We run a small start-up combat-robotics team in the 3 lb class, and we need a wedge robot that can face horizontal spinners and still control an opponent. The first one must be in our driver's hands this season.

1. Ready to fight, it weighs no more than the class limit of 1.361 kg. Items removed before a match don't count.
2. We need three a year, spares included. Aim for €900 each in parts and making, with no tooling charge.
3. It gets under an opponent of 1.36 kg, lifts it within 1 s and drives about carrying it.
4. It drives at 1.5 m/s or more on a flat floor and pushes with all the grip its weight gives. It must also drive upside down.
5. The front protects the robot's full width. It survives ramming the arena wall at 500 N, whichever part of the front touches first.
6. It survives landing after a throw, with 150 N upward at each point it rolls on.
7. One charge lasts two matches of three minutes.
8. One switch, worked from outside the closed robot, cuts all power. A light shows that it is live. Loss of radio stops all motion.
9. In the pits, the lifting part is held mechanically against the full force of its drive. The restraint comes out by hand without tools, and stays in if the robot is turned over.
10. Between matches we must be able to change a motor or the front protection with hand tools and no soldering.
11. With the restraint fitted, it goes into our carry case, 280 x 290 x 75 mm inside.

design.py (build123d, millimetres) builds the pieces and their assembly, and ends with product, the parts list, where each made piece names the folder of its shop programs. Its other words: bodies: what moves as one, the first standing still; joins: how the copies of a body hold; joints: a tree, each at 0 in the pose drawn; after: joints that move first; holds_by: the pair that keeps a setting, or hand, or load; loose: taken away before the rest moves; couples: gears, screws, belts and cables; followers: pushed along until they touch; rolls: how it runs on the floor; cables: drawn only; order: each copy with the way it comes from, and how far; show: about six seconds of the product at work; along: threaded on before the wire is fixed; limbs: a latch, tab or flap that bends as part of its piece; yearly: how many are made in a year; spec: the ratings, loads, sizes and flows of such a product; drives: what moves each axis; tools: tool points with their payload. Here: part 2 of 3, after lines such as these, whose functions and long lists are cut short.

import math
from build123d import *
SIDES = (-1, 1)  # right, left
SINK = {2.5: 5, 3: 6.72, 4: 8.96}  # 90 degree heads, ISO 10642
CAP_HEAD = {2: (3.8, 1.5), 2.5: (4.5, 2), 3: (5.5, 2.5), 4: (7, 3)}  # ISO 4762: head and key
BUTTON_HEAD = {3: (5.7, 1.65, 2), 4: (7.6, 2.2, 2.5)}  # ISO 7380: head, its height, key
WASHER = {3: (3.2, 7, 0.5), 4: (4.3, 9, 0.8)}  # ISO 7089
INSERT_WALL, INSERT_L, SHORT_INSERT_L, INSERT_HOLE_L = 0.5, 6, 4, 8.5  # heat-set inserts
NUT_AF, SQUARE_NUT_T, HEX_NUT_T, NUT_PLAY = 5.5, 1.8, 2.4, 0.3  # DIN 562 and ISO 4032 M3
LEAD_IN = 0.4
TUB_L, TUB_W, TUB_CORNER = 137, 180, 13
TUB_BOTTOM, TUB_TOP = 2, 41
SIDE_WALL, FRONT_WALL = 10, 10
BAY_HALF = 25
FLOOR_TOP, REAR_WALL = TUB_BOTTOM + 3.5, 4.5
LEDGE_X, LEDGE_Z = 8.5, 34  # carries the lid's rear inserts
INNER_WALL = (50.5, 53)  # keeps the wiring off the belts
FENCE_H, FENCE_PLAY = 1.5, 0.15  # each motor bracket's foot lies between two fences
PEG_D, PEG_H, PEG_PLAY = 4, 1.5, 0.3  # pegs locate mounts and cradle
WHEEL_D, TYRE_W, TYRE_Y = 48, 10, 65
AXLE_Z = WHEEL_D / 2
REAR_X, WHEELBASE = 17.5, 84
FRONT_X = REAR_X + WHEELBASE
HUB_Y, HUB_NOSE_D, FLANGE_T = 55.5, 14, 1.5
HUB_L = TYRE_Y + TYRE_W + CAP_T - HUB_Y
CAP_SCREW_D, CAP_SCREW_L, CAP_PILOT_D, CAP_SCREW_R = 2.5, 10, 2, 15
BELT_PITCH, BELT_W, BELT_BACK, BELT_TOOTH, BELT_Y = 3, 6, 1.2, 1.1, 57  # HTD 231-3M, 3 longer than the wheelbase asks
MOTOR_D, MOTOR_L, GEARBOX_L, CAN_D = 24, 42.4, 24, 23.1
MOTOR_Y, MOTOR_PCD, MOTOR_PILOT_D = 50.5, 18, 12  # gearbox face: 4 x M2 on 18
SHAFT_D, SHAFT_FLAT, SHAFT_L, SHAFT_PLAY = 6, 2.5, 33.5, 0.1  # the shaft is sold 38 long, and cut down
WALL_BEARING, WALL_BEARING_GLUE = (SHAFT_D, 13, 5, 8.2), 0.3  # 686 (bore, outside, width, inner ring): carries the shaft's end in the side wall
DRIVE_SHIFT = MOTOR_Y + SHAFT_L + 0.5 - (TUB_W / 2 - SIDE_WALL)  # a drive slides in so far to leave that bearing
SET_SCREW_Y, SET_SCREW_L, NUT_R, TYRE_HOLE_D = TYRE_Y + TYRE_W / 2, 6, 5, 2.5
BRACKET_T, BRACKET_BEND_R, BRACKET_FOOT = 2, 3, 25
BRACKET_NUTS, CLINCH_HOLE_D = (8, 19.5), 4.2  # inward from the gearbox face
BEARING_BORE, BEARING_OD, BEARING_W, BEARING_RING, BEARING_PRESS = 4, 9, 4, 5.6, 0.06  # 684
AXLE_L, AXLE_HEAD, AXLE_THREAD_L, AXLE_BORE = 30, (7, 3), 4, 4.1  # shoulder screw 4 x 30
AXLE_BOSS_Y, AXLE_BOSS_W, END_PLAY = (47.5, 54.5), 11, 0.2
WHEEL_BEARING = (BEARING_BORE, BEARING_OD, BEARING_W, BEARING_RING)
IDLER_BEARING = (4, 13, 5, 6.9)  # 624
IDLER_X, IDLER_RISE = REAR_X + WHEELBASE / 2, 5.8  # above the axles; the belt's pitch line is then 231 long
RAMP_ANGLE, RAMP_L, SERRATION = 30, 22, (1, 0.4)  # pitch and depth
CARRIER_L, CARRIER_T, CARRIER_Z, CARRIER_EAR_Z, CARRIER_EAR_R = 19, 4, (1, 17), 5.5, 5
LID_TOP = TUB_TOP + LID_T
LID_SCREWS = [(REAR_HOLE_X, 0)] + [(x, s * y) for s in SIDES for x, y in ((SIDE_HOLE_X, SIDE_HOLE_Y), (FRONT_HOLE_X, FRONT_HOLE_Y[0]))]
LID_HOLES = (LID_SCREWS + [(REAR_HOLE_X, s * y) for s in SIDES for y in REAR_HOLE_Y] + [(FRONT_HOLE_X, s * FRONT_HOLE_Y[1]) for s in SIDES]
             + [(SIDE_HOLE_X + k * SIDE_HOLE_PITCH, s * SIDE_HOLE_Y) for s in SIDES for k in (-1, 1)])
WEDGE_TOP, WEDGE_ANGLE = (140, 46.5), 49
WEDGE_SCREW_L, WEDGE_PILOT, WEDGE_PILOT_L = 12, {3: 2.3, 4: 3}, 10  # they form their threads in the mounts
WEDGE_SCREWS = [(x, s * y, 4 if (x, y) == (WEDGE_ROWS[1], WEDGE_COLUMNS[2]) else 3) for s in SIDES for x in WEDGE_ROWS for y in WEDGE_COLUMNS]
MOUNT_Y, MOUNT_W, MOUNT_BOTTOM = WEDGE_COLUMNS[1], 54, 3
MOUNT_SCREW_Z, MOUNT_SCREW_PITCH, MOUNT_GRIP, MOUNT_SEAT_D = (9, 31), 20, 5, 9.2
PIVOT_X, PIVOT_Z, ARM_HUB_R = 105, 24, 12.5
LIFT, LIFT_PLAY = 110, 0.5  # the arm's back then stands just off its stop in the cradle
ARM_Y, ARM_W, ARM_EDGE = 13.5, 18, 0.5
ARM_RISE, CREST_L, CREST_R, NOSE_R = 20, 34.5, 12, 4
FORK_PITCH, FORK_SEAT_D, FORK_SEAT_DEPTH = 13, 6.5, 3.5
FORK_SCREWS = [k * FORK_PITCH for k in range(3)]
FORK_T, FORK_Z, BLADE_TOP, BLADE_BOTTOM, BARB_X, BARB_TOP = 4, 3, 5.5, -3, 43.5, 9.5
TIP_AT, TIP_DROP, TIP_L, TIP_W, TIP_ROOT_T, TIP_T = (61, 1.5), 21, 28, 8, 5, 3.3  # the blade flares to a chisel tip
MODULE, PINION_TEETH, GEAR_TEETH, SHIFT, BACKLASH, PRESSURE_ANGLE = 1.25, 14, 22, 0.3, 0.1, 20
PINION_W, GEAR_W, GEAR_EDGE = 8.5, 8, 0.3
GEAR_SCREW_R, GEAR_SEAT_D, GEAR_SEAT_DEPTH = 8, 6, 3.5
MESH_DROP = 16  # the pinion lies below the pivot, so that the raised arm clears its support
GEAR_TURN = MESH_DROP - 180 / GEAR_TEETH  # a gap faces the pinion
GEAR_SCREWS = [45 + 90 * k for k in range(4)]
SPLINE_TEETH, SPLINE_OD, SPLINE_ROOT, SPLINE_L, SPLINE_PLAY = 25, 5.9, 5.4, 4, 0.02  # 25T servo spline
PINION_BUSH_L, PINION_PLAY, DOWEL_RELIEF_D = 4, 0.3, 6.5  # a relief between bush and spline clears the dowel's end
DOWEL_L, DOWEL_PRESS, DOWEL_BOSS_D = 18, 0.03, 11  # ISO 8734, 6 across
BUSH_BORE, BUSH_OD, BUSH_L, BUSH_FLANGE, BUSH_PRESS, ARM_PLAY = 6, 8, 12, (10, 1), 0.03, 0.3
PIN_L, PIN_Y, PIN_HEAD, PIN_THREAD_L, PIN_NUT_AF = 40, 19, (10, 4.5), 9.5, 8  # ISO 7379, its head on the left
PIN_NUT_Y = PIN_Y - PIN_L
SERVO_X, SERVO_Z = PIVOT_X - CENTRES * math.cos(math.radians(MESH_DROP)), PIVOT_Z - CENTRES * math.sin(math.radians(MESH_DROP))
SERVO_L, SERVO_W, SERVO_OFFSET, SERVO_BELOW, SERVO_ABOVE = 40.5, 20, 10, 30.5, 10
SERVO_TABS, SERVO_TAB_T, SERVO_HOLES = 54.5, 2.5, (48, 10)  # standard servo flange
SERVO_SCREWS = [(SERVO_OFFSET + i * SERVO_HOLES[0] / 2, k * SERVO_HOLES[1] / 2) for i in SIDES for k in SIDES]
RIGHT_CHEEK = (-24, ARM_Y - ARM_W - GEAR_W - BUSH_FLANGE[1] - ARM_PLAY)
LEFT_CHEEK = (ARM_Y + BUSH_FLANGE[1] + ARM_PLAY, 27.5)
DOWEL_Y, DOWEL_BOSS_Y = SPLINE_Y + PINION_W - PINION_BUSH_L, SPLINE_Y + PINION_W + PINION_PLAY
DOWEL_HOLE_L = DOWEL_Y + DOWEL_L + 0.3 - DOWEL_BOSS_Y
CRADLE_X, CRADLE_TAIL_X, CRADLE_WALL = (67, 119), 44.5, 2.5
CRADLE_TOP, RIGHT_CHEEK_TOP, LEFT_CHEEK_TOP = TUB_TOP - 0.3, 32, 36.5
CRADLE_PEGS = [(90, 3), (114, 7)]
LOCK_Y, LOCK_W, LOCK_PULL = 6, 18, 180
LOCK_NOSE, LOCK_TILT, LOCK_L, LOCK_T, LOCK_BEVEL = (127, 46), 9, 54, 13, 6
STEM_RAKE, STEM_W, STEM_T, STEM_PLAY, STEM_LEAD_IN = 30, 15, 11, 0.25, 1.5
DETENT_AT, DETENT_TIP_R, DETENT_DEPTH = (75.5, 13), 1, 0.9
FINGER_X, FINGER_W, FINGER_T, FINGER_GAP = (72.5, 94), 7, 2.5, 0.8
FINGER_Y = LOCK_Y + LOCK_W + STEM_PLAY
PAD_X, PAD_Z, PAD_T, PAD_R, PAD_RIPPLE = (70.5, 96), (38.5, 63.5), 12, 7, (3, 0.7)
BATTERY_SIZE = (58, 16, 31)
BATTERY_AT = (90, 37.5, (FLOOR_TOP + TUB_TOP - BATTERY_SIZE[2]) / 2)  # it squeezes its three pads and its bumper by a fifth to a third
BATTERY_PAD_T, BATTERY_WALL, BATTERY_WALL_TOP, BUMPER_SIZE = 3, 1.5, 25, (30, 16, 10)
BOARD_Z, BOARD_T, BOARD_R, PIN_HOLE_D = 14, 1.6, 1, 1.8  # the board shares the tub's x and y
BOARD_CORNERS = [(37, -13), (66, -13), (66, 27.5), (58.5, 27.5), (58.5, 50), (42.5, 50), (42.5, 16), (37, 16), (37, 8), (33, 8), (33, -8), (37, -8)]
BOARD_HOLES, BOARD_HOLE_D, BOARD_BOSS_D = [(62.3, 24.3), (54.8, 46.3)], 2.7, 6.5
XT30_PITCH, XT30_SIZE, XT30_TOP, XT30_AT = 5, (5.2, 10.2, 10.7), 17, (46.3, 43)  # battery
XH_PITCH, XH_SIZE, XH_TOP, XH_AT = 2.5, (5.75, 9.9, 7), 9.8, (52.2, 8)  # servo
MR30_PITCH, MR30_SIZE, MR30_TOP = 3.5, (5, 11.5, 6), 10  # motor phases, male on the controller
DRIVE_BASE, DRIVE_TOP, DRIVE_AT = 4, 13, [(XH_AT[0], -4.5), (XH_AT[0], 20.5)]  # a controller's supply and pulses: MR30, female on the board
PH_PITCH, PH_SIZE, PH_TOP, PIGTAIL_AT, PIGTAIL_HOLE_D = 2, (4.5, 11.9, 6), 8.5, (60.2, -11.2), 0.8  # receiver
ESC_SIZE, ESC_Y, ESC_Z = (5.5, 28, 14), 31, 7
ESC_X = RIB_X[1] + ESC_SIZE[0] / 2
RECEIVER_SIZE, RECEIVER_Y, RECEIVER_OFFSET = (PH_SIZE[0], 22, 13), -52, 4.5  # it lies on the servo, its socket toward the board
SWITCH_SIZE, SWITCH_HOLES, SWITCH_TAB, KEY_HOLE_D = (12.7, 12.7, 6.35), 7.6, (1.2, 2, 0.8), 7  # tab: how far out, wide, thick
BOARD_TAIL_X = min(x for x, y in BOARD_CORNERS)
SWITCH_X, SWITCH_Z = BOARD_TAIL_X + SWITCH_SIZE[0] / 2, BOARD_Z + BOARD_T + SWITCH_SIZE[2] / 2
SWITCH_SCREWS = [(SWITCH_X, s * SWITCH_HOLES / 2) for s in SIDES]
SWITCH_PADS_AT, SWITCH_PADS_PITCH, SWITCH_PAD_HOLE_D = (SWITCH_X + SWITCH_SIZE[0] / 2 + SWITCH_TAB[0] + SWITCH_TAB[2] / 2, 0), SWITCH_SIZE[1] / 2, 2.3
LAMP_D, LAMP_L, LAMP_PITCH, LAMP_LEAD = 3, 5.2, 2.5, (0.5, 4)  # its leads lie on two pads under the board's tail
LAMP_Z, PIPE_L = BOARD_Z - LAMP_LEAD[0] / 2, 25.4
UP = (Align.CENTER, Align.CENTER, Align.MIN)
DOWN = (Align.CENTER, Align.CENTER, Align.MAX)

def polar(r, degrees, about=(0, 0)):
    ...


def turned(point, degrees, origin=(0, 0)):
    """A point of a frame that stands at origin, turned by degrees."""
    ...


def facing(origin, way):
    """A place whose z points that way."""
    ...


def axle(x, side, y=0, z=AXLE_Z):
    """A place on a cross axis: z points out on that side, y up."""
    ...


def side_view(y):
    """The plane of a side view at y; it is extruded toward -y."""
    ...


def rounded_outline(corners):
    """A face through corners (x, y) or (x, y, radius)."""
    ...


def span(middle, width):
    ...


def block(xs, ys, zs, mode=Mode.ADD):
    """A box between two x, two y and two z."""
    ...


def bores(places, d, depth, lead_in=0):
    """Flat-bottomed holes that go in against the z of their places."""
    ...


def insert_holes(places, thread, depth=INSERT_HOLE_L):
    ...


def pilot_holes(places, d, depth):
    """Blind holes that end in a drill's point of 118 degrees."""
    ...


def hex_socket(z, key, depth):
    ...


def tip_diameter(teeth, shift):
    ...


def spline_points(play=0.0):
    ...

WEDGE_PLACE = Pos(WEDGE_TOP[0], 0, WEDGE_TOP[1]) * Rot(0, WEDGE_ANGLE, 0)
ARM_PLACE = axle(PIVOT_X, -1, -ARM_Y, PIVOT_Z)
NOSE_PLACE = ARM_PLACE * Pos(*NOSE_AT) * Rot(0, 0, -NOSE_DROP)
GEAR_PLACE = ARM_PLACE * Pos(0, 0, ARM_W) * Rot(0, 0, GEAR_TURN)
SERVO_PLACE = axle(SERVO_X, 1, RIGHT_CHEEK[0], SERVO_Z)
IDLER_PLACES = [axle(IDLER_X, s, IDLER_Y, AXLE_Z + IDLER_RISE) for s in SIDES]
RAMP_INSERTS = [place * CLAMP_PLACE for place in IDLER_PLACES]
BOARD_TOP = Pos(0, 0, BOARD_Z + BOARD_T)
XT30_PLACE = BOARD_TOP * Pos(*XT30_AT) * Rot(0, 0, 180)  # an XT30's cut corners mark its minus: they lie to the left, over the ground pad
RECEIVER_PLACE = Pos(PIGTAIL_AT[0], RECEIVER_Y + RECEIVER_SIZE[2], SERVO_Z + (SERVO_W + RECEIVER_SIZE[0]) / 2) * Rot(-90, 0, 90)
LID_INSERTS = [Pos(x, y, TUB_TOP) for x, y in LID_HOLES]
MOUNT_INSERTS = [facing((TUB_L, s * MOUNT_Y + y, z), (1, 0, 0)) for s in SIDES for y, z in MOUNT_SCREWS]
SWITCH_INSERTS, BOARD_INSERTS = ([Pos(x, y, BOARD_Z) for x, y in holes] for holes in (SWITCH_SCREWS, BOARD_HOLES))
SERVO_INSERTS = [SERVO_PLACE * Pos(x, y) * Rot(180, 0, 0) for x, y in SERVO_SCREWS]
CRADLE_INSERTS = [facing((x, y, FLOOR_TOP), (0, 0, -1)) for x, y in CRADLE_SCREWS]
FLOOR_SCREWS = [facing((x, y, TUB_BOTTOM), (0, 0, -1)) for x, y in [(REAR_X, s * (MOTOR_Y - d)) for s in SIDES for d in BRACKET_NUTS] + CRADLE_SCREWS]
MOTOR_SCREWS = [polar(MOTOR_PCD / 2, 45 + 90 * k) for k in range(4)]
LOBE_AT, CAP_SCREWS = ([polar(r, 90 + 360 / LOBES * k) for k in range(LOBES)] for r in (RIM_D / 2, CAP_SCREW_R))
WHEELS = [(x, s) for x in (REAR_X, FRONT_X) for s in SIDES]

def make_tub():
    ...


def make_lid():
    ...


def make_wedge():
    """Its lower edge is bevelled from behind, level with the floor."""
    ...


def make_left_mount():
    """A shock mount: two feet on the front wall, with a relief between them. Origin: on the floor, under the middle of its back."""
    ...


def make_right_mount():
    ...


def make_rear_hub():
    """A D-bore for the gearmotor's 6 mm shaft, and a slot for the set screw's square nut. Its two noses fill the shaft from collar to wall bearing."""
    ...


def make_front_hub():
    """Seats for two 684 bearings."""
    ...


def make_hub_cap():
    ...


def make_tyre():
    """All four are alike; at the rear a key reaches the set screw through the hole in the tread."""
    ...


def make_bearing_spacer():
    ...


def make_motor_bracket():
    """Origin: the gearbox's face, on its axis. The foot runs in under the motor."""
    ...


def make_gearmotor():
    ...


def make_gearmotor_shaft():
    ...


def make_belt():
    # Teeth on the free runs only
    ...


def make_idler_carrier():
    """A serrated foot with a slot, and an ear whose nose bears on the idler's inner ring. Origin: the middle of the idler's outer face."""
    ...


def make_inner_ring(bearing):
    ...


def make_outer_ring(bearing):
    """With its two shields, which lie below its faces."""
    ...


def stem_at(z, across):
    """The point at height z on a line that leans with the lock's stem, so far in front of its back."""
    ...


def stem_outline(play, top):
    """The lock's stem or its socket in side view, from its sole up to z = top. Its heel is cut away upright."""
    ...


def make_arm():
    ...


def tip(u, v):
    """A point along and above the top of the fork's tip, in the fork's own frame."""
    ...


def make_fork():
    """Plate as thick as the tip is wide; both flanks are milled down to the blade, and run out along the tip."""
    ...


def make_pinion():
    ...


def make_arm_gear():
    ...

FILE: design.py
def make_cradle():
    """Holds the servo, the pinion's dowel and both ends of the pivot, and has the lock's socket. It shares the tub's origin."""
    across, stem = (RIGHT_CHEEK[0], LEFT_CHEEK[1]), span(LOCK_Y + LOCK_W - STEM_T / 2, STEM_T + 2 * STEM_PLAY)
    back = ARM_RISE + LIFT  # the slope of the raised arm's back
    foot = polar(ARM_HUB_R + LIFT_PLAY, back + 90, (PIVOT_X, PIVOT_Z))
    run = (LEFT_CHEEK_TOP - foot[1]) / math.sin(math.radians(back))
    with BuildPart() as cradle:
        with BuildSketch(side_view(RIGHT_CHEEK[1])):
            add(rounded_outline([(CRADLE_TAIL_X, FLOOR_TOP), (CRADLE_X[1], FLOOR_TOP), (CRADLE_X[1], CRADLE_TOP, 3), (CRADLE_X[0], CRADLE_TOP),
                                 (CRADLE_X[0], RIGHT_CHEEK_TOP), (CRADLE_TAIL_X, RIGHT_CHEEK_TOP, 6)]))
        extrude(amount=RIGHT_CHEEK[1] - RIGHT_CHEEK[0])
        block(CRADLE_X, across, (FLOOR_TOP, FLOOR_TOP + CRADLE_WALL))
        block(CRADLE_X, LEFT_CHEEK, (FLOOR_TOP, LEFT_CHEEK_TOP))
        block(CRADLE_X, (BAY_HALF, LEFT_CHEEK[1]), (FLOOR_TOP, CRADLE_TOP))
        block((CRADLE_X[0], CRADLE_X[0] + CRADLE_WALL), across, (FLOOR_TOP, CRADLE_TOP))

        # A block behind the arm is its upper stop, carries the dowel and backs the socket
        with BuildSketch(side_view(LEFT_CHEEK[0])):
            add(rounded_outline([(CRADLE_X[0], FLOOR_TOP), (foot[0], FLOOR_TOP), foot, polar(run, back, foot), (CRADLE_X[0], LEFT_CHEEK_TOP)]))
        extrude(amount=LEFT_CHEEK[0] - (ARM_Y - ARM_W + LIFT_PLAY))

        # Servo window and inserts; the pinion goes in through it, on the servo, and slides onto the dowel
        with Locations(SERVO_PLACE * Pos(SERVO_OFFSET, 0)):
            Box(SERVO_L + 0.4, SERVO_W + 0.4, RIGHT_CHEEK[1] - RIGHT_CHEEK[0], align=UP, mode=Mode.SUBTRACT)
        dowel = axle(SERVO_X, -1, -DOWEL_BOSS_Y, SERVO_Z)
        bores([dowel * Rot(180, 0, 0)], tip_diameter(PINION_TEETH, SHIFT) + 1, DOWEL_BOSS_Y - RIGHT_CHEEK[0])
        with Locations(dowel):
            Cylinder(DOWEL_BOSS_D / 2, CRADLE_WALL, align=DOWN)
        pilot_holes([dowel], BUSH_BORE - DOWEL_PRESS, DOWEL_HOLE_L)
        insert_holes(SERVO_INSERTS, 3, INSERT_L + 1)

        # Pivot: seat of the head, a bore reamed through both cheeks, pocket of the nut
        bores([axle(PIVOT_X, 1, LEFT_CHEEK[1], PIVOT_Z)], PIN_HEAD[0] + 0.5, LEFT_CHEEK[1] - PIN_Y)
        bores([axle(PIVOT_X, 1, PIN_Y, PIVOT_Z)], BUSH_BORE, PIN_L, LEAD_IN)
        with BuildSketch(side_view(PIN_NUT_Y)):
            with Locations((PIVOT_X, PIVOT_Z)):
                RegularPolygon((PIN_NUT_AF + NUT_PLAY) / 2, 6, major_radius=False, rotation=90)
        extrude(amount=PIN_NUT_Y - RIGHT_CHEEK[0], mode=Mode.SUBTRACT)

        # The lock's socket, with a flared mouth and a chamfer along the block's slope
        with BuildSketch(side_view(stem[1])):
            add(stem_outline(STEM_PLAY, LEFT_CHEEK_TOP))
        extrude(amount=stem[1] - stem[0], mode=Mode.SUBTRACT)
        x, z = stem_at(LEFT_CHEEK_TOP - STEM_LEAD_IN, 0)
        mouth = Plane(Pos(x, sum(stem) / 2, z) * Rot(0, STEM_RAKE, 0) * Pos(STEM_W / 2, 0))
        for rise, flare in ((0, STEM_PLAY), (STEM_LEAD_IN, BAY_HALF - LOCK_Y - LOCK_W), (STEM_W, BAY_HALF - LOCK_Y - LOCK_W)):
            with BuildSketch(mouth.offset(rise)):
                Rectangle(STEM_W + 2 * flare, STEM_T + 2 * flare)
        loft(ruled=True, mode=Mode.SUBTRACT)
        with BuildSketch(Plane(Pos(foot[0], stem[0], foot[1]) * Rot(0, 90 - back, 0))):
            Rectangle(STEM_LEAD_IN * math.sqrt(2), STEM_LEAD_IN * math.sqrt(2), rotation=45)
        extrude(amount=run, mode=Mode.SUBTRACT)

        # The detent's finger is cut free in the socket's left wall
        free = (FINGER_X[0] - FINGER_GAP, FINGER_X[1])
        block(free, (FINGER_Y - 2 * FINGER_GAP, LEFT_CHEEK[1]), span(DETENT_AT[1], FINGER_W + 2 * FINGER_GAP), Mode.SUBTRACT)
        block(FINGER_X, (FINGER_Y, FINGER_Y + FINGER_T), span(DETENT_AT[1], FINGER_W))
        with Locations(axle(DETENT_AT[0], -1, -FINGER_Y, DETENT_AT[1])):
            Cone(DETENT_TIP_R + DETENT_DEPTH + STEM_PLAY, DETENT_TIP_R, DETENT_DEPTH + STEM_PLAY, align=UP)

        # The floor screws' inserts and the pegs' holes
        insert_holes(CRADLE_INSERTS, 3, INSERT_L + 1)
        bores([facing((x, y, FLOOR_TOP), (0, 0, -1)) for x, y in CRADLE_PEGS], PEG_D + PEG_PLAY, CRADLE_WALL, LEAD_IN)
    return cradle.part


def make_servo():
    """Origin: on its axis, in the face of its flange."""
    with BuildPart() as servo:
        with BuildSketch(Plane.XY.offset(-SERVO_BELOW)):
            with Locations((SERVO_OFFSET, 0)):
                RectangleRounded(SERVO_L, SERVO_W, 1.5)
        extrude(amount=SERVO_BELOW + SERVO_ABOVE - 2)
        with BuildSketch():
            with Locations((SERVO_OFFSET, 0)):
                RectangleRounded(SERVO_TABS, SERVO_W - 1.5, 2)
        extrude(amount=-SERVO_TAB_T)
        Cylinder(6.5, SERVO_ABOVE - 0.5, align=UP)
        bores([Pos(0, 0, SERVO_ABOVE)], 8.04, 8)
        bores([Pos(x, y) for x, y in SERVO_SCREWS], 4, SERVO_TAB_T)
    return servo.part


def make_servo_output():
    with BuildPart() as output:
        Cylinder(4, 8, align=DOWN)
        with BuildSketch():
            Polygon(*spline_points(), align=None)
        extrude(amount=SPLINE_L)
        bores([Pos(0, 0, SPLINE_L)], 3, 7)
    return output.part


def make_bush():
    with BuildPart() as bush:
        Cylinder((BUSH_OD + BUSH_PRESS) / 2, BUSH_L, align=DOWN)
        chamfer(bush.edges().group_by(Axis.Z)[0], 0.3)
        Cylinder(BUSH_FLANGE[0] / 2, BUSH_FLANGE[1], align=UP)
        bores([Pos(0, 0, BUSH_FLANGE[1])], BUSH_BORE + 0.02, BUSH_L + BUSH_FLANGE[1], 0.3)
    return bush.part


def make_pinion_bush():
    with BuildPart() as bush:
        Cylinder((BUSH_OD + BUSH_PRESS) / 2, PINION_BUSH_L, align=DOWN)
        chamfer(bush.edges().filter_by(GeomType.CIRCLE), 0.2)
        bores([Pos()], BUSH_BORE + 0.04, PINION_BUSH_L, 0.2)
    return bush.part


def make_dowel():
    with BuildPart() as dowel:
        Cylinder(BUSH_BORE / 2, DOWEL_L, align=UP)
        chamfer(dowel.edges().filter_by(GeomType.CIRCLE), LEAD_IN)
    return dowel.part


# ---------------------------------------------------------------- arm lock
def make_lock_bar():
    """Its nose lies over the arm. The stem leans across the arm's push, so it cocks in its socket and jams. It shares the tub's origin."""
    outline = [turned(p, LOCK_TILT, LOCK_NOSE) for p in ((0, 0), (-LOCK_BEVEL, LOCK_T), (-LOCK_L, LOCK_T), (-LOCK_L, 0))]
    with BuildPart() as bar:
        with BuildSketch(side_view(LOCK_Y + LOCK_W)):
            add(stem_outline(0, LOCK_NOSE[1]))
        extrude(amount=STEM_T)
        leading = bar.faces().sort_by(Axis.Z)[0].edges() + bar.faces().sort_by(Axis.X)[0].edges()
        chamfer([edge for edge in leading if abs(edge.tangent_at().Y) < 0.5], STEM_LEAD_IN)
        with Locations(axle(DETENT_AT[0], 1, LOCK_Y + LOCK_W, DETENT_AT[1])):
            Cone(DETENT_TIP_R - 0.1, DETENT_TIP_R + DETENT_DEPTH + 0.1, DETENT_DEPTH + 0.2, align=DOWN, mode=Mode.SUBTRACT)
        with BuildSketch(side_view(LOCK_Y + LOCK_W)):
            add(rounded_outline([(*p, 0.5) for p in outline]))
        extrude(amount=LOCK_W)
    return bar.part


def make_lock_pad():
    """Foam with a rippled top for the fingers; it fills the lid's slot beside the bar."""
    length, height = PAD_X[1] - PAD_X[0], PAD_Z[1] - PAD_Z[0]
    pitch, rise = PAD_RIPPLE
    with BuildPart() as pad:
        with BuildSketch():
            add(rounded_outline([(0, 0, 1), (length, 0, 1), (length, height, PAD_R), (0, height, 1)]))
            with Locations(*[(x, height + rise - pitch * 0.6) for x in range(2, int(length - PAD_R) + 2, pitch)]):
                Circle(pitch * 0.6)
        extrude(amount=PAD_T)
    return pad.part


# ---------------------------------------------------------------- electrics
def board_outline():
    return rounded_outline([(x, y, BOARD_R) for x, y in BOARD_CORNERS])


def make_power_board():
    with BuildPart() as board:
        with BuildSketch():
            add(board_outline())
            for places, d in ((BOARD_HOLES, BOARD_HOLE_D), (SWITCH_SCREWS, 2.2)):
                with Locations(*places):
                    Circle(d / 2, mode=Mode.SUBTRACT)
            for places, pitch, pins, d in (([XT30_AT], XT30_PITCH, 2, PIN_HOLE_D), (DRIVE_AT, MR30_PITCH, 3, PIN_HOLE_D), ([XH_AT], XH_PITCH, 3, 0.95),
                                           ([SWITCH_PADS_AT], SWITCH_PADS_PITCH, 2, SWITCH_PAD_HOLE_D)):
                with Locations(*places):
                    with GridLocations(0, pitch, 1, pins):
                        Circle(d / 2, mode=Mode.SUBTRACT)
            with Locations(PIGTAIL_AT):
                with GridLocations(PH_PITCH, 0, 5, 1):
                    Circle(PIGTAIL_HOLE_D / 2, mode=Mode.SUBTRACT)
        extrude(amount=BOARD_T)
    return board.part


def make_battery_pad():
    with BuildPart() as pad:
        with BuildSketch():
            RectangleRounded(BATTERY_SIZE[0] - 4, BATTERY_SIZE[1], 2)
        extrude(amount=BATTERY_PAD_T)
    return pad.part


def make_battery_bumper():
    """Foam between the pack's end and the front wall."""
    with BuildPart() as bumper:
        with BuildSketch():
            RectangleRounded(*BUMPER_SIZE[:2], 2)
        extrude(amount=BUMPER_SIZE[2])
    return bumper.part


def make_battery():
    with BuildPart() as battery:
        Box(*BATTERY_SIZE, align=UP)
        fillet(battery.edges().filter_by(Axis.X), 2)
    return battery.part


def keyed_outline(w, l):
    """A connector's section; two cut corners let it go in one way only."""
    key = w / 4
    return rounded_outline([(-w / 2, l / 2), (-w / 2, key - l / 2), (key - w / 2, -l / 2), (w / 2 - key, -l / 2), (w / 2, key - l / 2), (w / 2, l / 2)])


def socket_body(size):
    with BuildPart() as socket:
        extrude(keyed_outline(*size[:2]), amount=size[2], dir=(0, 0, 1))
        extrude(Pos(0, 0, size[2]) * keyed_outline(size[0] - 1.4, size[1] - 1.4), amount=5, dir=(0, 0, -1), mode=Mode.SUBTRACT)
    return socket.part


def plug_body(size, top):
    """It shares its socket's origin, and is a firm push in it."""
    with BuildPart() as plug:
        extrude(Pos(0, 0, size[2]) * keyed_outline(*size[:2]), amount=top - size[2], dir=(0, 0, 1))
        extrude(Pos(0, 0, size[2]) * keyed_outline(size[0] - 1.36, size[1] - 1.36), amount=5, dir=(0, 0, -1))
    return plug.part


def make_xt30_socket():
    return socket_body(XT30_SIZE)


def make_xt30_plug():
    return plug_body(XT30_SIZE, XT30_TOP)


def make_xh_socket():
    return socket_body(XH_SIZE)


def make_xh_plug():
    return plug_body(XH_SIZE, XH_TOP)


def make_mr30_plug():
    return plug_body(MR30_SIZE, MR30_TOP)


def make_ph_plug():
    return plug_body(PH_SIZE, PH_TOP)


def make_drive_socket():
    """The female half: its live contacts lie inside a nose."""
    with BuildPart() as socket:
        extrude(keyed_outline(*MR30_SIZE[:2]), amount=DRIVE_BASE, dir=(0, 0, 1))
        extrude(keyed_outline(MR30_SIZE[0] - 1.36, MR30_SIZE[1] - 1.36), amount=DRIVE_BASE + 5, dir=(0, 0, 1))
    return socket.part


def make_drive_plug():
    """The male half: a shroud that goes over the socket's nose, and shares its origin."""
    with BuildPart() as plug:
        extrude(Pos(0, 0, DRIVE_BASE) * keyed_outline(*MR30_SIZE[:2]), amount=DRIVE_TOP - DRIVE_BASE, dir=(0, 0, 1))
        extrude(Pos(0, 0, DRIVE_BASE) * keyed_outline(MR30_SIZE[0] - 1.4, MR30_SIZE[1] - 1.4), amount=5, dir=(0, 0, 1), mode=Mode.SUBTRACT)
    return plug.part


def make_speed_controller():
    """In its sleeve, with the motor's MR30 socket on top."""
    with BuildPart() as controller:
        Box(*ESC_SIZE, align=UP)
        fillet(controller.edges().filter_by(Axis.Y).group_by(Axis.Z)[0], 1.5)
        with Locations((0, 0, ESC_SIZE[2])):
            add(socket_body(MR30_SIZE))
    return controller.part


def make_receiver():
    """Origin: the foot of its PH socket."""
    with BuildPart() as receiver:
        with Locations((0, -RECEIVER_OFFSET, 0)):
            Box(*RECEIVER_SIZE, align=DOWN)
        fillet(receiver.edges().filter_by(Axis.X).group_by(Axis.Z)[0], 1)
        add(socket_body(PH_SIZE))
    return receiver.part


def make_switch():
    """A hex key, through the rear wall and 33 deep, turns its contact screw; its two tabs are bent down through the board."""
    (length, width, height), (out, wide, thick) = SWITCH_SIZE, SWITCH_TAB
    with BuildPart() as switch:
        Box(*SWITCH_SIZE, align=UP)
        for s in SIDES:
            across, leg = span(s * SWITCH_PADS_PITCH / 2, wide), length / 2 + out
            block((length / 2, leg + thick), across, span(height / 2, thick))
            block((leg, leg + thick), across, (-BOARD_T, height / 2))
        bores([Pos(0, s * SWITCH_HOLES / 2, height) for s in SIDES], 2.2, height)
        bores([facing((-length / 2, 0, height / 2), (-1, 0, 0))], 2.4, 3)
    return switch.part


def make_lamp():
    with BuildPart() as lamp:
        Cylinder(LAMP_D / 2, LAMP_L, align=UP)
        fillet(lamp.edges().group_by(Axis.Z)[-1], 1.4)
        Cylinder(LAMP_D / 2 + 0.4, 1, align=UP)
        with GridLocations(0, LAMP_PITCH, 1, 2):
            Box(LAMP_LEAD[0], *LAMP_LEAD, align=DOWN)
    return lamp.part


def make_light_pipe():
    with BuildPart() as pipe:
        Cylinder(LAMP_D / 2, PIPE_L, align=UP)
        chamfer(pipe.edges().filter_by(GeomType.CIRCLE), 0.2)
    return pipe.part


# ---------------------------------------------------------------- standard fasteners
def shank(d, length):
    with BuildPart() as rod:
        Cylinder(d / 2, length, align=DOWN)
        chamfer(rod.edges().group_by(Axis.Z)[0], 0.12 * d)
    return rod.part


def make_cap_screw(d, length):
    head, key = CAP_HEAD[d]
    with BuildPart() as screw:
        add(shank(d, length))
        Cylinder(head / 2, d, align=UP)
        chamfer(screw.edges().group_by(Axis.Z)[-1], 0.08 * d)
        hex_socket(d, key, 0.55 * d)
    return screw.part


def make_countersunk_screw(d, length):
    with BuildPart() as screw:
        add(shank(d, length))
        Cone(d / 2, SINK[d] / 2, (SINK[d] - d) / 2, align=DOWN)
        hex_socket(0, {2.5: 1.5, 3: 2, 4: 2.5}[d], 0.44 * d)
    return screw.part


def make_button_screw(d, length):
    head, height, key = BUTTON_HEAD[d]
    with BuildPart() as screw:
        with BuildSketch(Plane.XZ):
            with BuildLine():
                rim = Polyline((0.2 * head, height), (0, height), (0, 0), (head / 2, 0), (head / 2, 0.15 * height))
                RadiusArc(rim @ 1, rim @ 0, -0.6 * head)
            make_face()
        revolve()
        add(shank(d, length))
        hex_socket(height, key, 0.6 * height)
    return screw.part


def make_set_screw():
    with BuildPart() as screw:
        add(shank(3, SET_SCREW_L))
        hex_socket(0, 1.5, 2)
    return screw.part


def make_shoulder_screw(d, length, thread, thread_l, head):
    with BuildPart() as screw:
        add(shank(thread, length + thread_l))
        add(shank(d - 0.03, length))
        Cylinder(head[0] / 2, head[1], align=UP)
        chamfer(screw.edges().group_by(Axis.Z)[-1], 0.3)
        hex_socket(head[1], d / 2, 0.55 * head[1])
    return screw.part


def make_insert(d, length):
    with BuildPart() as insert:
        Cylinder(d / 2 + INSERT_WALL, length, align=DOWN)
        bores([Pos()], d, length)
    return insert.part


def make_clinch_nut():
    with BuildPart() as nut:
        Cylinder(3.15, 1.5, align=UP)
        Cylinder(CLINCH_HOLE_D / 2, 0.9, align=DOWN)
        bores([Pos(0, 0, 1.5)], 3, 2.4)
    return nut.part


def make_square_nut():
    with BuildPart() as nut:
        Box(NUT_AF, NUT_AF, SQUARE_NUT_T, align=UP)
        bores([Pos(0, 0, SQUARE_NUT_T)], 3, SQUARE_NUT_T)
    return nut.part


def make_hex_nut():
    with BuildPart() as nut:
        with BuildSketch():
            RegularPolygon(NUT_AF / 2, 6, major_radius=False)
        extrude(amount=HEX_NUT_T)
        bores([Pos(0, 0, HEX_NUT_T)], 3, HEX_NUT_T)
    return nut.part


def make_lock_nut():
    with BuildPart() as nut:
        with BuildSketch():
            RegularPolygon(PIN_NUT_AF / 2, 6, major_radius=False)
        extrude(amount=4.7)
        Cylinder(3.75, 6.2, align=UP)
        bores([Pos(0, 0, 6.2)], 5, 6.2)
    return nut.part


def make_washer(d):
    bore, outside, thickness = WASHER[d]
    with BuildPart() as washer:
        Cylinder(outside / 2, thickness, align=UP)
        bores([Pos(0, 0, thickness)], bore, thickness)
    return washer.part


if __name__ == "__main__":
    gearmotor, shaft, bracket = make_gearmotor(), make_gearmotor_shaft(), make_motor_bracket()
    rear_hub, front_hub, cap, tyre, belt = make_rear_hub(), make_front_hub(), make_hub_cap(), make_tyre(), make_belt()
    inner_ring, wall_inner_ring, idler_inner_ring = (make_inner_ring(size) for size in (WHEEL_BEARING, WALL_BEARING, IDLER_BEARING))
    outer_ring, wall_outer_ring, idler_outer_ring = (make_outer_ring(size) for size in (WHEEL_BEARING, WALL_BEARING, IDLER_BEARING))
    spacer, bush, carrier = make_bearing_spacer(), make_bush(), make_idler_carrier()
    controller, battery_pad, mr30_plug = make_speed_controller(), make_battery_pad(), make_mr30_plug()
    drive_socket, drive_plug = make_drive_socket(), make_drive_plug()
    insert_m3, insert_m4 = make_insert(3, INSERT_L), make_insert(4, INSERT_L)
    board_insert, switch_insert, idler_insert = (make_insert(d, SHORT_INSERT_L) for d in (2.5, 2, 4))
    wedge_screw, corner_screw, idler_screw = make_button_screw(3, WEDGE_SCREW_L), make_button_screw(4, WEDGE_SCREW_L), make_button_screw(4, 10)
    chassis_screw, cap_screw = make_countersunk_screw(3, 8), make_countersunk_screw(CAP_SCREW_D, CAP_SCREW_L)
    mount_washer, clamp_washer, clamp_screw = make_washer(4), make_washer(3), make_cap_screw(3, 10)
    mount_screw = make_button_screw(4, 12)  # its low head stays clear of the wedge, so that a blow goes through the mount
    servo_screw, fork_screw, gear_screw = (make_cap_screw(*size) for size in ((3, 8), (3, 12), (3, 20)))
    motor_screw, switch_screw, board_screw = make_cap_screw(2, 6), make_cap_screw(2, 12), make_cap_screw(2.5, 6)
    front_axle = make_shoulder_screw(BEARING_BORE, AXLE_L, 3, AXLE_THREAD_L, AXLE_HEAD)
    clinch_nut, square_nut, hex_nut, set_screw = make_clinch_nut(), make_square_nut(), make_hex_nut(), make_set_screw()
    bearings = [axle(FRONT_X, s, y) for s in SIDES for y in (HUB_Y, HUB_Y + HUB_L - BEARING_W)]
    controllers = [Pos(ESC_X, s * ESC_Y, ESC_Z) * Rot(0, 0, 90 - 90 * s) for s in SIDES]
    wall_bearings = [axle(REAR_X, s, TUB_W / 2 - SIDE_WALL) for s in SIDES]
    idlers = [place * Pos(0, 0, -IDLER_BEARING[2]) for place in IDLER_PLACES]
    battery_pads = [Pos(*BATTERY_AT[:2], z) for z in (FLOOR_TOP, TUB_TOP - BATTERY_PAD_T)] + [axle(BATTERY_AT[0], -1, -AXLE_BOSS_Y[0], (FLOOR_TOP + TUB_TOP) / 2)]
    spline = SERVO_PLACE * Pos(0, 0, SERVO_ABOVE) * Rot(0, 0, -MESH_DROP)

    assembly = Compound(children=[
        Location() * make_tub(),  # Tub-1
        Pos(0, 0, TUB_TOP) * make_lid(),  # Lid-1
        WEDGE_PLACE * make_wedge(),  # Wedge-1
        Pos(TUB_L, -MOUNT_Y) * make_right_mount(),  # Right mount-1
        Pos(TUB_L, MOUNT_Y) * make_left_mount(),  # Left mount-1
        *[axle(REAR_X, s, MOTOR_Y) * bracket for s in SIDES],  # Motor bracket
        *[axle(REAR_X, s, MOTOR_Y) * gearmotor for s in SIDES],  # Gearmotor
        *[axle(REAR_X, s, MOTOR_Y) * shaft for s in SIDES],  # Gearmotor shaft
        *[axle(REAR_X, s, HUB_Y) * rear_hub for s in SIDES],  # Rear hub
        *[axle(FRONT_X, s, HUB_Y) * front_hub for s in SIDES],  # Front hub
        *[axle(x, s, TYRE_Y) * tyre for x, s in WHEELS],  # Tyre
        *[axle(x, s, TYRE_Y + TYRE_W) * cap for x, s in WHEELS],  # Hub cap
        *[axle(IDLER_X, s, BELT_Y) * belt for s in SIDES],  # Belt
        *[place * inner_ring for place in bearings],  # Bearing inner ring
        *[place * outer_ring for place in bearings],  # Bearing outer ring
        *[axle(FRONT_X, s, HUB_Y + BEARING_W) * spacer for s in SIDES],  # Bearing spacer
        *[axle(FRONT_X, s, INNER_WALL[1] + AXLE_L) * front_axle for s in SIDES],  # Front axle
        *[place * wall_inner_ring for place in wall_bearings],  # Wall bearing inner ring
        *[place * wall_outer_ring for place in wall_bearings],  # Wall bearing outer ring
        *[place * carrier for place in IDLER_PLACES],  # Idler carrier
        *[place * idler_inner_ring for place in idlers],  # Idler inner ring
        *[place * idler_outer_ring for place in idlers],  # Idler outer ring
        Location() * make_cradle(),  # Cradle-1
        SERVO_PLACE * make_servo(),  # Servo-1
        spline * make_servo_output(),  # Servo output-1
        spline * make_pinion(),  # Pinion-1
        spline * Pos(0, 0, PINION_W) * make_pinion_bush(),  # Pinion bush-1
        axle(SERVO_X, 1, DOWEL_Y, SERVO_Z) * make_dowel(),  # Pinion dowel-1
        ARM_PLACE * make_arm(),  # Arm-1
        GEAR_PLACE * make_arm_gear(),  # Arm gear-1
        *[place * bush for place in (GEAR_PLACE * Pos(0, 0, GEAR_W), ARM_PLACE * Rot(180, 0, 0))],  # Bush
        NOSE_PLACE * Pos(0, 0, FORK_Z) * make_fork(),  # Fork-1

        axle(PIVOT_X, 1, PIN_Y, PIVOT_Z) * make_shoulder_screw(BUSH_BORE, PIN_L, 5, PIN_THREAD_L, PIN_HEAD),  # Pivot pin-1
        axle(PIVOT_X, -1, -PIN_NUT_Y, PIVOT_Z) * Rot(0, 0, 90) * make_lock_nut(),  # Pivot nut-1
        Location() * make_lock_bar(),  # Lock bar-1
        axle(PAD_X[0], -1, -LOCK_Y, PAD_Z[0]) * make_lock_pad(),  # Lock pad-1
        Pos(*BATTERY_AT) * make_battery(),  # Battery-1
        *[place * battery_pad for place in battery_pads],  # Battery pad
        Pos(TUB_L - FRONT_WALL, BATTERY_AT[1] + 1, FLOOR_TOP + BUMPER_SIZE[0] / 2) * Rot(0, -90, 0) * make_battery_bumper(),  # Battery bumper-1
        Pos(0, 0, BOARD_Z) * make_power_board(),  # Power board-1
        XT30_PLACE * make_xt30_socket(),  # XT30 socket-1
        XT30_PLACE * make_xt30_plug(),  # XT30 plug-1
        BOARD_TOP * Pos(*XH_AT) * make_xh_socket(),  # XH socket-1
        BOARD_TOP * Pos(*XH_AT) * make_xh_plug(),  # XH plug-1
        *[BOARD_TOP * Pos(*at) * drive_socket for at in DRIVE_AT],  # Drive socket
        *[BOARD_TOP * Pos(*at) * drive_plug for at in DRIVE_AT],  # Drive plug
        *[place * controller for place in controllers],  # Speed controller
        *[place * Pos(0, 0, ESC_SIZE[2]) * mr30_plug for place in controllers],  # MR30 plug
        RECEIVER_PLACE * make_receiver(),  # Receiver-1
        RECEIVER_PLACE * make_ph_plug(),  # PH plug-1
        BOARD_TOP * Pos(SWITCH_X, 0) * make_switch(),  # Power switch-1
        Pos(BOARD_TAIL_X, 0, LAMP_Z) * Rot(0, -90, 0) * make_lamp(),  # Power lamp-1
        Pos(BOARD_TAIL_X - LAMP_L - 0.5, 0, LAMP_Z) * Rot(0, -90, 0) * make_light_pipe(),  # Light pipe-1
        *[place * insert_m3 for place in LID_INSERTS],  # Lid insert
        *[place * insert_m4 for place in MOUNT_INSERTS],  # Wall insert
        *[place * insert_m3 for place in RAMP_INSERTS],  # Ramp insert
        *[place * Pos(0, 0, CARRIER_EAR_Z) * idler_insert for place in IDLER_PLACES],  # Idler insert
        *[place * insert_m3 for place in SERVO_INSERTS + CRADLE_INSERTS],  # Cradle insert
        *[place * board_insert for place in BOARD_INSERTS],  # Board insert
        *[place * switch_insert for place in SWITCH_INSERTS],  # Switch insert
        *[Pos(x, y, LID_TOP) * chassis_screw for x, y in LID_SCREWS],  # Lid screw
        *[place * chassis_screw for place in FLOOR_SCREWS],  # Floor screw
        *[place * Pos(0, 0, MOUNT_GRIP) * mount_washer for place in MOUNT_INSERTS],  # Mount washer
        *[place * Pos(0, 0, MOUNT_GRIP + WASHER[4][2]) * mount_screw for place in MOUNT_INSERTS],  # Mount screw
        *[WEDGE_PLACE * Pos(x, y) * wedge_screw for x, y, d in WEDGE_SCREWS if d == 3],  # Wedge screw
        *[WEDGE_PLACE * Pos(x, y) * corner_screw for x, y, d in WEDGE_SCREWS if d == 4],  # Corner screw
        *[Pos(REAR_X, s * (MOTOR_Y - d), FLOOR_TOP + BRACKET_T) * clinch_nut for s in SIDES for d in BRACKET_NUTS],  # Clinch nut
        *[axle(REAR_X, s, MOTOR_Y + BRACKET_T) * Pos(*at) * motor_screw for s in SIDES for at in MOTOR_SCREWS],  # Motor screw
        *[axle(REAR_X, s, SET_SCREW_Y) * Rot(90, 0, 0) * Pos(0, 0, NUT_R) * square_nut for s in SIDES],  # Square nut
        *[axle(FRONT_X, s, INNER_WALL[1] - HEX_NUT_T) * Rot(0, 0, 90) * hex_nut for s in SIDES],  # Axle nut
        *[axle(REAR_X, s, SET_SCREW_Y) * Rot(90, 0, 0) * Pos(0, 0, SHAFT_FLAT + SET_SCREW_L) * set_screw for s in SIDES],  # Set screw
        *[axle(x, s, HUB_Y + HUB_L) * Pos(*at) * cap_screw for x, s in WHEELS for at in CAP_SCREWS],  # Cap screw
        *[place * Pos(0, 0, SERVO_TAB_T) * servo_screw for place in SERVO_INSERTS],  # Servo screw
        *[place * Rot(180, 0, 0) * idler_screw for place in idlers],  # Idler screw
        *[place * Pos(0, 0, CARRIER_T) * clamp_washer for place in RAMP_INSERTS],  # Clamp washer
        *[place * Pos(0, 0, CARRIER_T + WASHER[3][2]) * clamp_screw for place in RAMP_INSERTS],  # Clamp screw
        *[ARM_PLACE * facing((*polar(GEAR_SCREW_R, a + GEAR_TURN), GEAR_SEAT_DEPTH), (0, 0, -1)) * gear_screw for a in GEAR_SCREWS],  # Gear screw
        *[NOSE_PLACE * Pos(u, 0, ARM_W - FORK_SEAT_DEPTH) * fork_screw for u in FORK_SCREWS],  # Fork screw
        *[place * Pos(0, 0, BOARD_T) * board_screw for place in BOARD_INSERTS],  # Board screw
        *[place * Pos(0, 0, BOARD_T + SWITCH_SIZE[2]) * switch_screw for place in SWITCH_INSERTS],  # Switch screw
    ])


# ---------------------------------------------------------------- the product
def copies(name, first, last=None):
    """Copies 1 to first, or first to last."""
    return [f"{name}-{k}" for k in (range(1, first + 1) if last is None else range(first, last + 1))]


def made(folder, material, finish):
    return {"folder": folder, "material": material, "finish": finish}


def unit(name, material, finish, grams, *threads):
    return {"bought": name, "material": material, "finish": finish, "grams": grams, **({"threads": list(threads)} if threads else {})}


def screw_thread(male, d, pitch, start, end):
    return {"male": male, "d": d, "pitch": pitch, "from": list(start), "to": list(end)}


def put(names, way=None, travel=20):
    names = [names] if isinstance(names, str) else names
    return {"put": names} if way is None else {"put": names, "from": list(way), "travel": travel}


def hinge(name, at, way=1, **more):
    return {"name": name, "type": "hinge", "on": "frame", "moves": name, "at": list(at), "axis": [0, way, 0], **more}


def lead(d, finish, *points):
    """A wire on the chassis, through points or (point, direction)."""
    return {"d": d, "finish": finish, "through": [["frame", *map(list, p)] if len(p) == 2 else ["frame", list(p)] for p in points]}


def on_board(at, dy, height):
    return (at[0], at[1] + dy, BOARD_Z + BOARD_T + height)


TEAL, BLACK, DARK_STEEL = "#2a9098 paint", "#1c1c1c plastic", "blackened steel"
RED_WIRE, BLACK_WIRE, SIGNAL_WIRE = "red rubber", "black rubber", "white plastic"
GEARMOTOR = "brushless DC gear motor 24 mm, 2006 2100 rpm/V, 27:1, 12 V 10 A"
SERVO = "standard servo 53 kg cm 12 V 3 A, steel gears, 270 degrees"
HAND = {-1: "right", 1: "left"}
ABOVE, BELOW, AHEAD, BEHIND, LEFT, RIGHT = (0, 0, 1), (0, 0, -1), (1, 0, 0), (-1, 0, 0), (0, 1, 0), (0, -1, 0)
WEDGE_NORMAL, LOCK_WAY = ((math.sin(math.radians(a)), 0, math.cos(math.radians(a))) for a in (WEDGE_ANGLE, STEM_RAKE))
TIP_POINT = [round(v, 1) for v in (NOSE_PLACE * Pos(*tip(TIP_L, 0), FORK_Z + FORK_T / 2)).position]
MESH_WAY = (math.cos(math.radians(MESH_DROP)), 0, math.sin(math.radians(MESH_DROP)))


def wheel_copies(n):
    return [f"Tyre-{n}", f"Hub cap-{n}", *copies("Cap screw", 3 * n - 2, 3 * n)]


def tyre_steps(n, out):
    return [put(f"Tyre-{n}", out), put(f"Hub cap-{n}", out), put(copies("Cap screw", 3 * n - 2, 3 * n), out)]


def drive_steps(n, side):
    """One side's front wheel, rear drive and tensioner are built on the bench and lowered in."""
    out, inward, rear, front, idler = (0, side, 0), (0, -side, 0), f"{HAND[side]} drive", f"{HAND[side]} wheel", f"{HAND[side]} tensioner"
    off_ramp = (side * math.sin(math.radians(RAMP_ANGLE)), 0, math.cos(math.radians(RAMP_ANGLE)))
    return [
        put([f"Wall bearing outer ring-{n}", f"Wall bearing inner ring-{n}"], inward, 8), put(f"Ramp insert-{n}", off_ramp, 30),
        {"group": front, "steps": [
            put(f"Front hub-{n}"), put([f"Bearing outer ring-{2 * n - 1}", f"Bearing inner ring-{2 * n - 1}"], inward),
            put(f"Bearing spacer-{n}", out, 25), put([f"Bearing outer ring-{2 * n}", f"Bearing inner ring-{2 * n}"], out), *tyre_steps(n + 2, out)]},
        put(f"@{front}", ABOVE, 50),
        put(f"Front axle-{n}", out, 45),
        {"group": rear, "steps": [
            put(f"Motor bracket-{n}"), put(copies("Clinch nut", 2 * n - 1, 2 * n), ABOVE, 8),
            put([f"Gearmotor-{n}", f"Gearmotor shaft-{n}"], inward, 60), put(copies("Motor screw", 4 * n - 3, 4 * n), out),
            put(f"Rear hub-{n}", out, 40), put(f"Square nut-{n}", out), put(f"Set screw-{n}", BELOW), *tyre_steps(n, out)]},
        {"put": [f"@{rear}"], "path": [[0, -side * DRIVE_SHIFT, 0], [0, 0, FENCE_H + 0.2], [LEDGE_X + MOTOR_D / 2 - REAR_X + 0.3, 0, 0], [0, 0, 50]]},
        # The closed belt hangs on the front pulley before its axle goes in, and is passed over the rear wheel before that is lowered
        {"put": [f"Belt-{n}"], "in_place": "wound"},
        put(copies("Floor screw", 2 * n - 1, 2 * n), BELOW),
        {"group": idler, "steps": [
            put(f"Idler carrier-{n}"), put(f"Idler insert-{n}", out), put([f"Idler outer ring-{n}", f"Idler inner ring-{n}"], inward), put(f"Idler screw-{n}", inward)]},
        put(f"@{idler}", off_ramp, 40), put(f"Clamp washer-{n}", off_ramp, 30), put(f"Clamp screw-{n}", off_ramp, 40)]


def motor_leads(side):
    """Three phases from the stator to the controller's MR30 plug."""
    x, z = polar(MOTOR_D / 2, 45, (REAR_X, AXLE_Z))
    return [lead(1.2, BLACK_WIRE, ((x, side * (MOTOR_Y - GEARBOX_L + 3 + 1.6 * k), z), (1, 0, 1)), ((ESC_X - 5, side * (ESC_Y + 3 * k), 37), AHEAD),
                 ((ESC_X, side * (ESC_Y + MR30_PITCH * k), ESC_TOP + MR30_TOP), BELOW)) for k in (-1, 0, 1)]


def supply_leads(side, at):
    """Pulses, plus and minus, in an arch from the controller to its plug on the board."""
    leads = []
    for k, colour in CORES:
        start, end = (ESC_X, side * ESC_LEAD_Y + 2 * k), (at[0], at[1] + MR30_PITCH * k)
        crown = ((start[0] + end[0]) / 2, (start[1] + end[1]) / 2, 35.5)
        leads.append(lead(1 if k < 0 else 1.7, colour, ((*start, ESC_TOP), ABOVE), ((*start, ESC_TOP + 7), ABOVE), (crown, (end[0] - start[0], end[1] - start[1], 0)),
                          (on_board(end, 0, DRIVE_TOP), BELOW)))
    return leads


ESC_TOP, ESC_LEAD_Y = ESC_Z + ESC_SIZE[2], ESC_Y - ESC_SIZE[1] / 2 + 3.5
TUB_INSERTS = copies("Lid insert", len(LID_HOLES)) + copies("Switch insert", 2) + copies("Board insert", 2)
SOCKETS = ["XT30 socket-1", "XH socket-1", *copies("Drive socket", 2)]
PH_END = (RECEIVER_PLACE * Pos(0, 0, PH_TOP)).position
POLES = ((-XT30_PITCH / 2, RED_WIRE), (XT30_PITCH / 2, BLACK_WIRE))
CORES = ((-1, SIGNAL_WIRE), (0, RED_WIRE), (1, BLACK_WIRE))
PIGTAIL = [(PIGTAIL_AT[0] + (k - 2) * PH_PITCH, colour) for k, colour in enumerate([SIGNAL_WIRE] * 3 + [BLACK_WIRE, RED_WIRE])]

product = {
    "name": "3 lb combat robot with wedge and lifting fork",
    "yearly": 3,
    "pieces": {
        "Tub": made("tub", "PA12", BLACK),
        "Lid": made("lid", "aluminium 6061-T6", TEAL),
        "Wedge": made("wedge", "aluminium 7075-T6", TEAL),
        "Right mount": made("right_mount", "TPU", "#b01e1e plastic"),
        "Left mount": made("left_mount", "TPU", "#b01e1e plastic"),
        "Motor bracket": made("motor_bracket", "structural steel S355", DARK_STEEL),
        "Rear hub": made("rear_hub", "PA12", BLACK),
        "Front hub": made("front_hub", "PA12", BLACK),
        "Hub cap": made("hub_cap", "PA12", BLACK),
        "Tyre": made("tyre", "rubber NR", "#303030 rubber"),
        "Bearing spacer": made("bearing_spacer", "aluminium 6061-T6", "aluminium"),
        "Cradle": made("cradle", "PA12", BLACK),
        "Pinion": made("pinion", "alloy steel 42CrMo4", DARK_STEEL),
        "Arm gear": made("arm_gear", "alloy steel 42CrMo4", DARK_STEEL),
        "Arm": made("arm", "aluminium 7075-T6", TEAL),
        "Fork": made("fork", "wear steel 450 HB", DARK_STEEL),
        "Idler carrier": made("idler_carrier", "PA12", BLACK),
        "Lock bar": made("lock_bar", "aluminium 6061-T6", "#1f35b5 paint"),
        "Lock pad": made("lock_pad", "foam", "black foam"),
        "Battery pad": made("battery_pad", "foam", "black foam"),
        "Battery bumper": made("battery_bumper", "foam", "black foam"),
        "Power board": made("power_board", "FR4", "green plastic"),
        "Gearmotor": unit(GEARMOTOR, "steel", "steel", 58, *[screw_thread(False, 2, 0.4, (*at, 0), (*at, -5)) for at in MOTOR_SCREWS]),
        "Gearmotor shaft": unit(GEARMOTOR, "steel", "steel", 10),
        "Belt": unit("toothed belt HTD 231-3M-6", "rubber", "black rubber", 3),
        "Bearing inner ring": {"bought": "BEARING 684"},
        "Bearing outer ring": {"bought": "BEARING 684"},
        **{f"Wall bearing {ring} ring": {"bought": "BEARING 686"} for ring in ("inner", "outer")},
        **{f"Idler {ring} ring": {"bought": "BEARING 624"} for ring in ("inner", "outer")},
        "Front axle": unit("shoulder screw 4 x 30, M3", "steel", DARK_STEEL, 4, screw_thread(True, 3, 0.5, (0, 0, -AXLE_L), (0, 0, -AXLE_L - AXLE_THREAD_L))),
        "Servo": unit(SERVO, "aluminium", "black paint", 63),
        "Servo output": unit(SERVO, "steel", "steel", 3, screw_thread(False, 3, 0.5, (0, 0, SPLINE_L), (0, 0, SPLINE_L - 7))),
        "Bush": unit("flanged sintered bronze bush 6 x 8 x 12", "bronze", "bronze", 2),
        "Pinion bush": unit("sintered bronze bush 6 x 8 x 4", "bronze", "bronze", 0.6),
        "Pinion dowel": unit("hardened dowel pin ISO 8734 6 x 18", "steel", "steel", 4),
        "Pivot pin": unit("shoulder screw ISO 7379 6 x 40, M5", "steel", DARK_STEEL, 13, screw_thread(True, 5, 0.8, (0, 0, -PIN_L), (0, 0, -PIN_L - PIN_THREAD_L))),
        "Pivot nut": {"bought": "ISO7040 M5"},
        "Battery": unit("LiPo battery 3S 11.1 V 650 mAh 75C", "plastic", "grey plastic", 57),
        "Speed controller": unit("reversing brushless speed controller 20 A 3S with current limit, low-voltage cut-off and male MR30 socket", "plastic", "yellow plastic", 7),
        "Receiver": unit("2.4 GHz radio receiver 5 V, 4 PWM channels with failsafe, JST PH socket", "plastic", "black plastic", 2),
        "Power switch": unit("screw power switch 40 A, worked by a hex key", "plastic", "white plastic", 2),
        "Power lamp": {"bought": "LED 3", "finish": "green plastic"},
        "Light pipe": unit("rigid light pipe 3 x 25.4", "plastic", "clear", 0.2),
        "XT30 socket": unit("XT30UPB-M board connector 30 A", "plastic", "yellow plastic", 0.8),
        "XT30 plug": unit("XT30U-F cable connector 30 A", "plastic", "yellow plastic", 0.9),
        "XH socket": unit("JST B3B-XH-A board connector 3 A", "plastic", "white plastic", 0.3),
        "XH plug": unit("JST XHP-3 cable connector 3 A", "plastic", "white plastic", 0.3),
        "PH plug": unit("JST PHR-5 cable connector 2 A", "plastic", "white plastic", 0.3),
        "MR30 plug": unit("MR30-FB cable connector 15 A", "plastic", "yellow plastic", 1),
        "Drive socket": unit("MR30PB-FB board connector 15 A", "plastic", "yellow plastic", 1),
        "Drive plug": unit("MR30-M cable connector 15 A", "plastic", "yellow plastic", 1),
        "Lid insert": {"bought": "INSERT M3x6", "finish": "black brass"},
        **{name: {"bought": "INSERT M3x6"} for name in ("Ramp insert", "Cradle insert")},
        "Wall insert": {"bought": "INSERT M4x6"},
        "Idler insert": {"bought": "INSERT M4x4"},
        "Board insert": {"bought": "INSERT M2.5x4"},
        "Switch insert": {"bought": "INSERT M2x4"},
        **{name: {"bought": size, "finish": DARK_STEEL} for name, size in {
            "Lid screw": "ISO10642 M3x8", "Floor screw": "ISO10642 M3x8", "Idler screw": "ISO7380 M4x10", "Mount screw": "ISO7380 M4x12",
            "Motor screw": "ISO4762 M2x6", "Set screw": "ISO4026 M3x6", "Servo screw": "ISO4762 M3x8", "Clamp screw": "ISO4762 M3x10",
            "Gear screw": "ISO4762 M3x20", "Fork screw": "ISO4762 M3x12", "Board screw": "ISO4762 M2.5x6", "Switch screw": "ISO4762 M2x12"}.items()},
        "Wedge screw": unit("button head thread-forming screw for plastics 3 x 12", "steel", DARK_STEEL, 0.7, screw_thread(True, 3, -1.3, (0, 0, 0), (0, 0, -WEDGE_SCREW_L))),
        "Corner screw": unit("button head thread-forming screw for plastics 4 x 12", "steel", "zinc steel", 1.4, screw_thread(True, 4, -1.8, (0, 0, 0), (0, 0, -WEDGE_SCREW_L))),
        "Cap screw": unit("countersunk thread-forming screw for plastics 2.5 x 10", "steel", DARK_STEEL, 0.4, screw_thread(True, CAP_SCREW_D, -1.1, (0, 0, -1.25), (0, 0, -CAP_SCREW_L))),
        "Clinch nut": {"bought": "CLINCH M3"},
        "Square nut": unit("square nut DIN 562 M3", "steel", "zinc steel", 0.3, screw_thread(False, 3, 0.5, (0, 0, SQUARE_NUT_T), (0, 0, 0))),
        "Axle nut": {"bought": "ISO4032 M3"},
        "Clamp washer": {"bought": "ISO7089 M3"},
        "Mount washer": {"bought": "ISO7089 M4"},
    },
    "bodies": {
        "frame": ["Tub-1"],
        **{f"{HAND[s]} rear wheel": [f"Rear hub-{n}", f"Gearmotor shaft-{n}", f"Square nut-{n}", f"Set screw-{n}", f"Wall bearing inner ring-{n}", *wheel_copies(n)]
           for n, s in enumerate(SIDES, 1)},
        **{f"{HAND[s]} front wheel": [f"Front hub-{n}", *copies("Bearing outer ring", 2 * n - 1, 2 * n), *wheel_copies(n + 2)] for n, s in enumerate(SIDES, 1)},
        **{f"{HAND[s]} idler": [f"Idler outer ring-{n}"] for n, s in enumerate(SIDES, 1)},
        "lift": ["Arm-1", "Arm gear-1", "Fork-1", *copies("Bush", 2), *copies("Gear screw", 4), *copies("Fork screw", 3)],
        "pinion": ["Servo output-1", "Pinion-1", "Pinion bush-1"],
        "arm lock": ["Lock bar-1", "Lock pad-1"],
    },
    # Screws in metal threads take medium thread locker, kept off the plastics; the pivot has a nylon-insert nut
    "joins": [
        # The inserts are knurled, and melted in with an iron
        *[[c, "Tub-1", "press"] for c in TUB_INSERTS + copies("Wall insert", 8) + copies("Ramp insert", 2)],
        *[[f"Idler insert-{k}", f"Idler carrier-{k}", "press"] for k in (1, 2)],
        *[[c, "Cradle-1", "press"] for c in copies("Cradle insert", 8)],
        *[[f"Clinch nut-{k}", f"Motor bracket-{(k + 1) // 2}", "press"] for k in range(1, 5)],
        *[[f"Bearing outer ring-{k}", f"Front hub-{(k + 1) // 2}", "press"] for k in range(1, 5)],
        # The pinion's bush is sized last, to 6.04 with a burnishing pin, to run on the m6 dowel; the dowel is pressed in until it stands 4.3 out of its boss
        ["Bush-1", "Arm gear-1", "press"], ["Bush-2", "Arm-1", "press"], ["Pinion bush-1", "Pinion-1", "press"], ["Pinion dowel-1", "Cradle-1", "press"],
        *[[f"Wall bearing outer ring-{k}", "Tub-1", "glue"] for k in (1, 2)],  # epoxy, cured with the drive in place, so that it lines up on the shaft
        *[[c, "Power board-1", "solder"] for c in SOCKETS + ["Power switch-1", "Power lamp-1"]],
        # The plugs pull out by hand: their contacts grip, and XH and PH have a detent
        *[[c.replace("socket", "plug"), c, "press"] for c in SOCKETS], ["PH plug-1", "Receiver-1", "press"],
        *[[f"MR30 plug-{k}", f"Speed controller-{k}", "press"] for k in (1, 2)],
        # Double-sided tape that peels off, and hot glue at the light pipe
        *[[c, "Tub-1", "glue"] for c in copies("Speed controller", 2) + ["Battery pad-1", "Battery pad-3", "Battery bumper-1", "Light pipe-1"]],
        ["Receiver-1", "Servo-1", "glue"], ["Battery pad-2", "Lid-1", "glue"], ["Lock pad-1", "Lock bar-1", "glue"],
    ],
    "joints": [
        *[hinge(f"{HAND[s]} {end} wheel", (x, s * (TYRE_Y + TYRE_W / 2), AXLE_Z)) for end, x in (("rear", REAR_X), ("front", FRONT_X)) for s in SIDES],
        *[hinge(f"{HAND[s]} idler", (IDLER_X, s * (BELT_Y + BELT_W / 2), AXLE_Z + IDLER_RISE)) for s in SIDES],
        hinge("lift", (PIVOT_X, 0, PIVOT_Z), -1, range=[0, LIFT]),
        hinge("pinion", (SERVO_X, RIGHT_CHEEK[1], SERVO_Z), -1),
        {"name": "arm lock", "type": "slide", "on": "frame", "moves": "arm lock", "at": [DETENT_AT[0], LOCK_Y + LOCK_W - STEM_T / 2, DETENT_AT[1]],
         "axis": list(LOCK_WAY), "range": [0, LOCK_PULL], "loose": True, "after": {"detent": 3}, "holds_by": ["Cradle-1", "Lock bar-1"]},
    ],
    "limbs": [{"name": "detent", "of": "Cradle-1", "at": [FINGER_X[1], FINGER_Y + FINGER_T / 2, DETENT_AT[1]], "axis": list(BELOW), "range": [0, 3.6],
               "box": [[FINGER_X[0] - FINGER_GAP / 2, FINGER_Y - 1.5 * FINGER_GAP, DETENT_AT[1] - (FINGER_W + FINGER_GAP) / 2],
                       [FINGER_X[1], LEFT_CHEEK[1], DETENT_AT[1] + (FINGER_W + FINGER_GAP) / 2]]}],
    "followers": [{"joint": "detent", "between": ["Cradle-1", "Lock bar-1"], "toward": -1}],
    "couples": [
        *[{"follows": f"{HAND[s]} front wheel", "drive": f"{HAND[s]} rear wheel", "between": [f"Front hub-{n}", f"Rear hub-{n}"], "belt": f"Belt-{n}"} for n, s in enumerate(SIDES, 1)],
        *[{"follows": f"{HAND[s]} idler", "drive": f"{HAND[s]} rear wheel", "between": [f"Idler outer ring-{n}", f"Rear hub-{n}"], "belt": f"Belt-{n}", "crossed": True}
          for n, s in enumerate(SIDES, 1)],
        {"follows": "pinion", "drive": "lift", "ratio": -GEAR_TEETH / PINION_TEETH, "between": ["Pinion-1", "Arm gear-1"]},
    ],
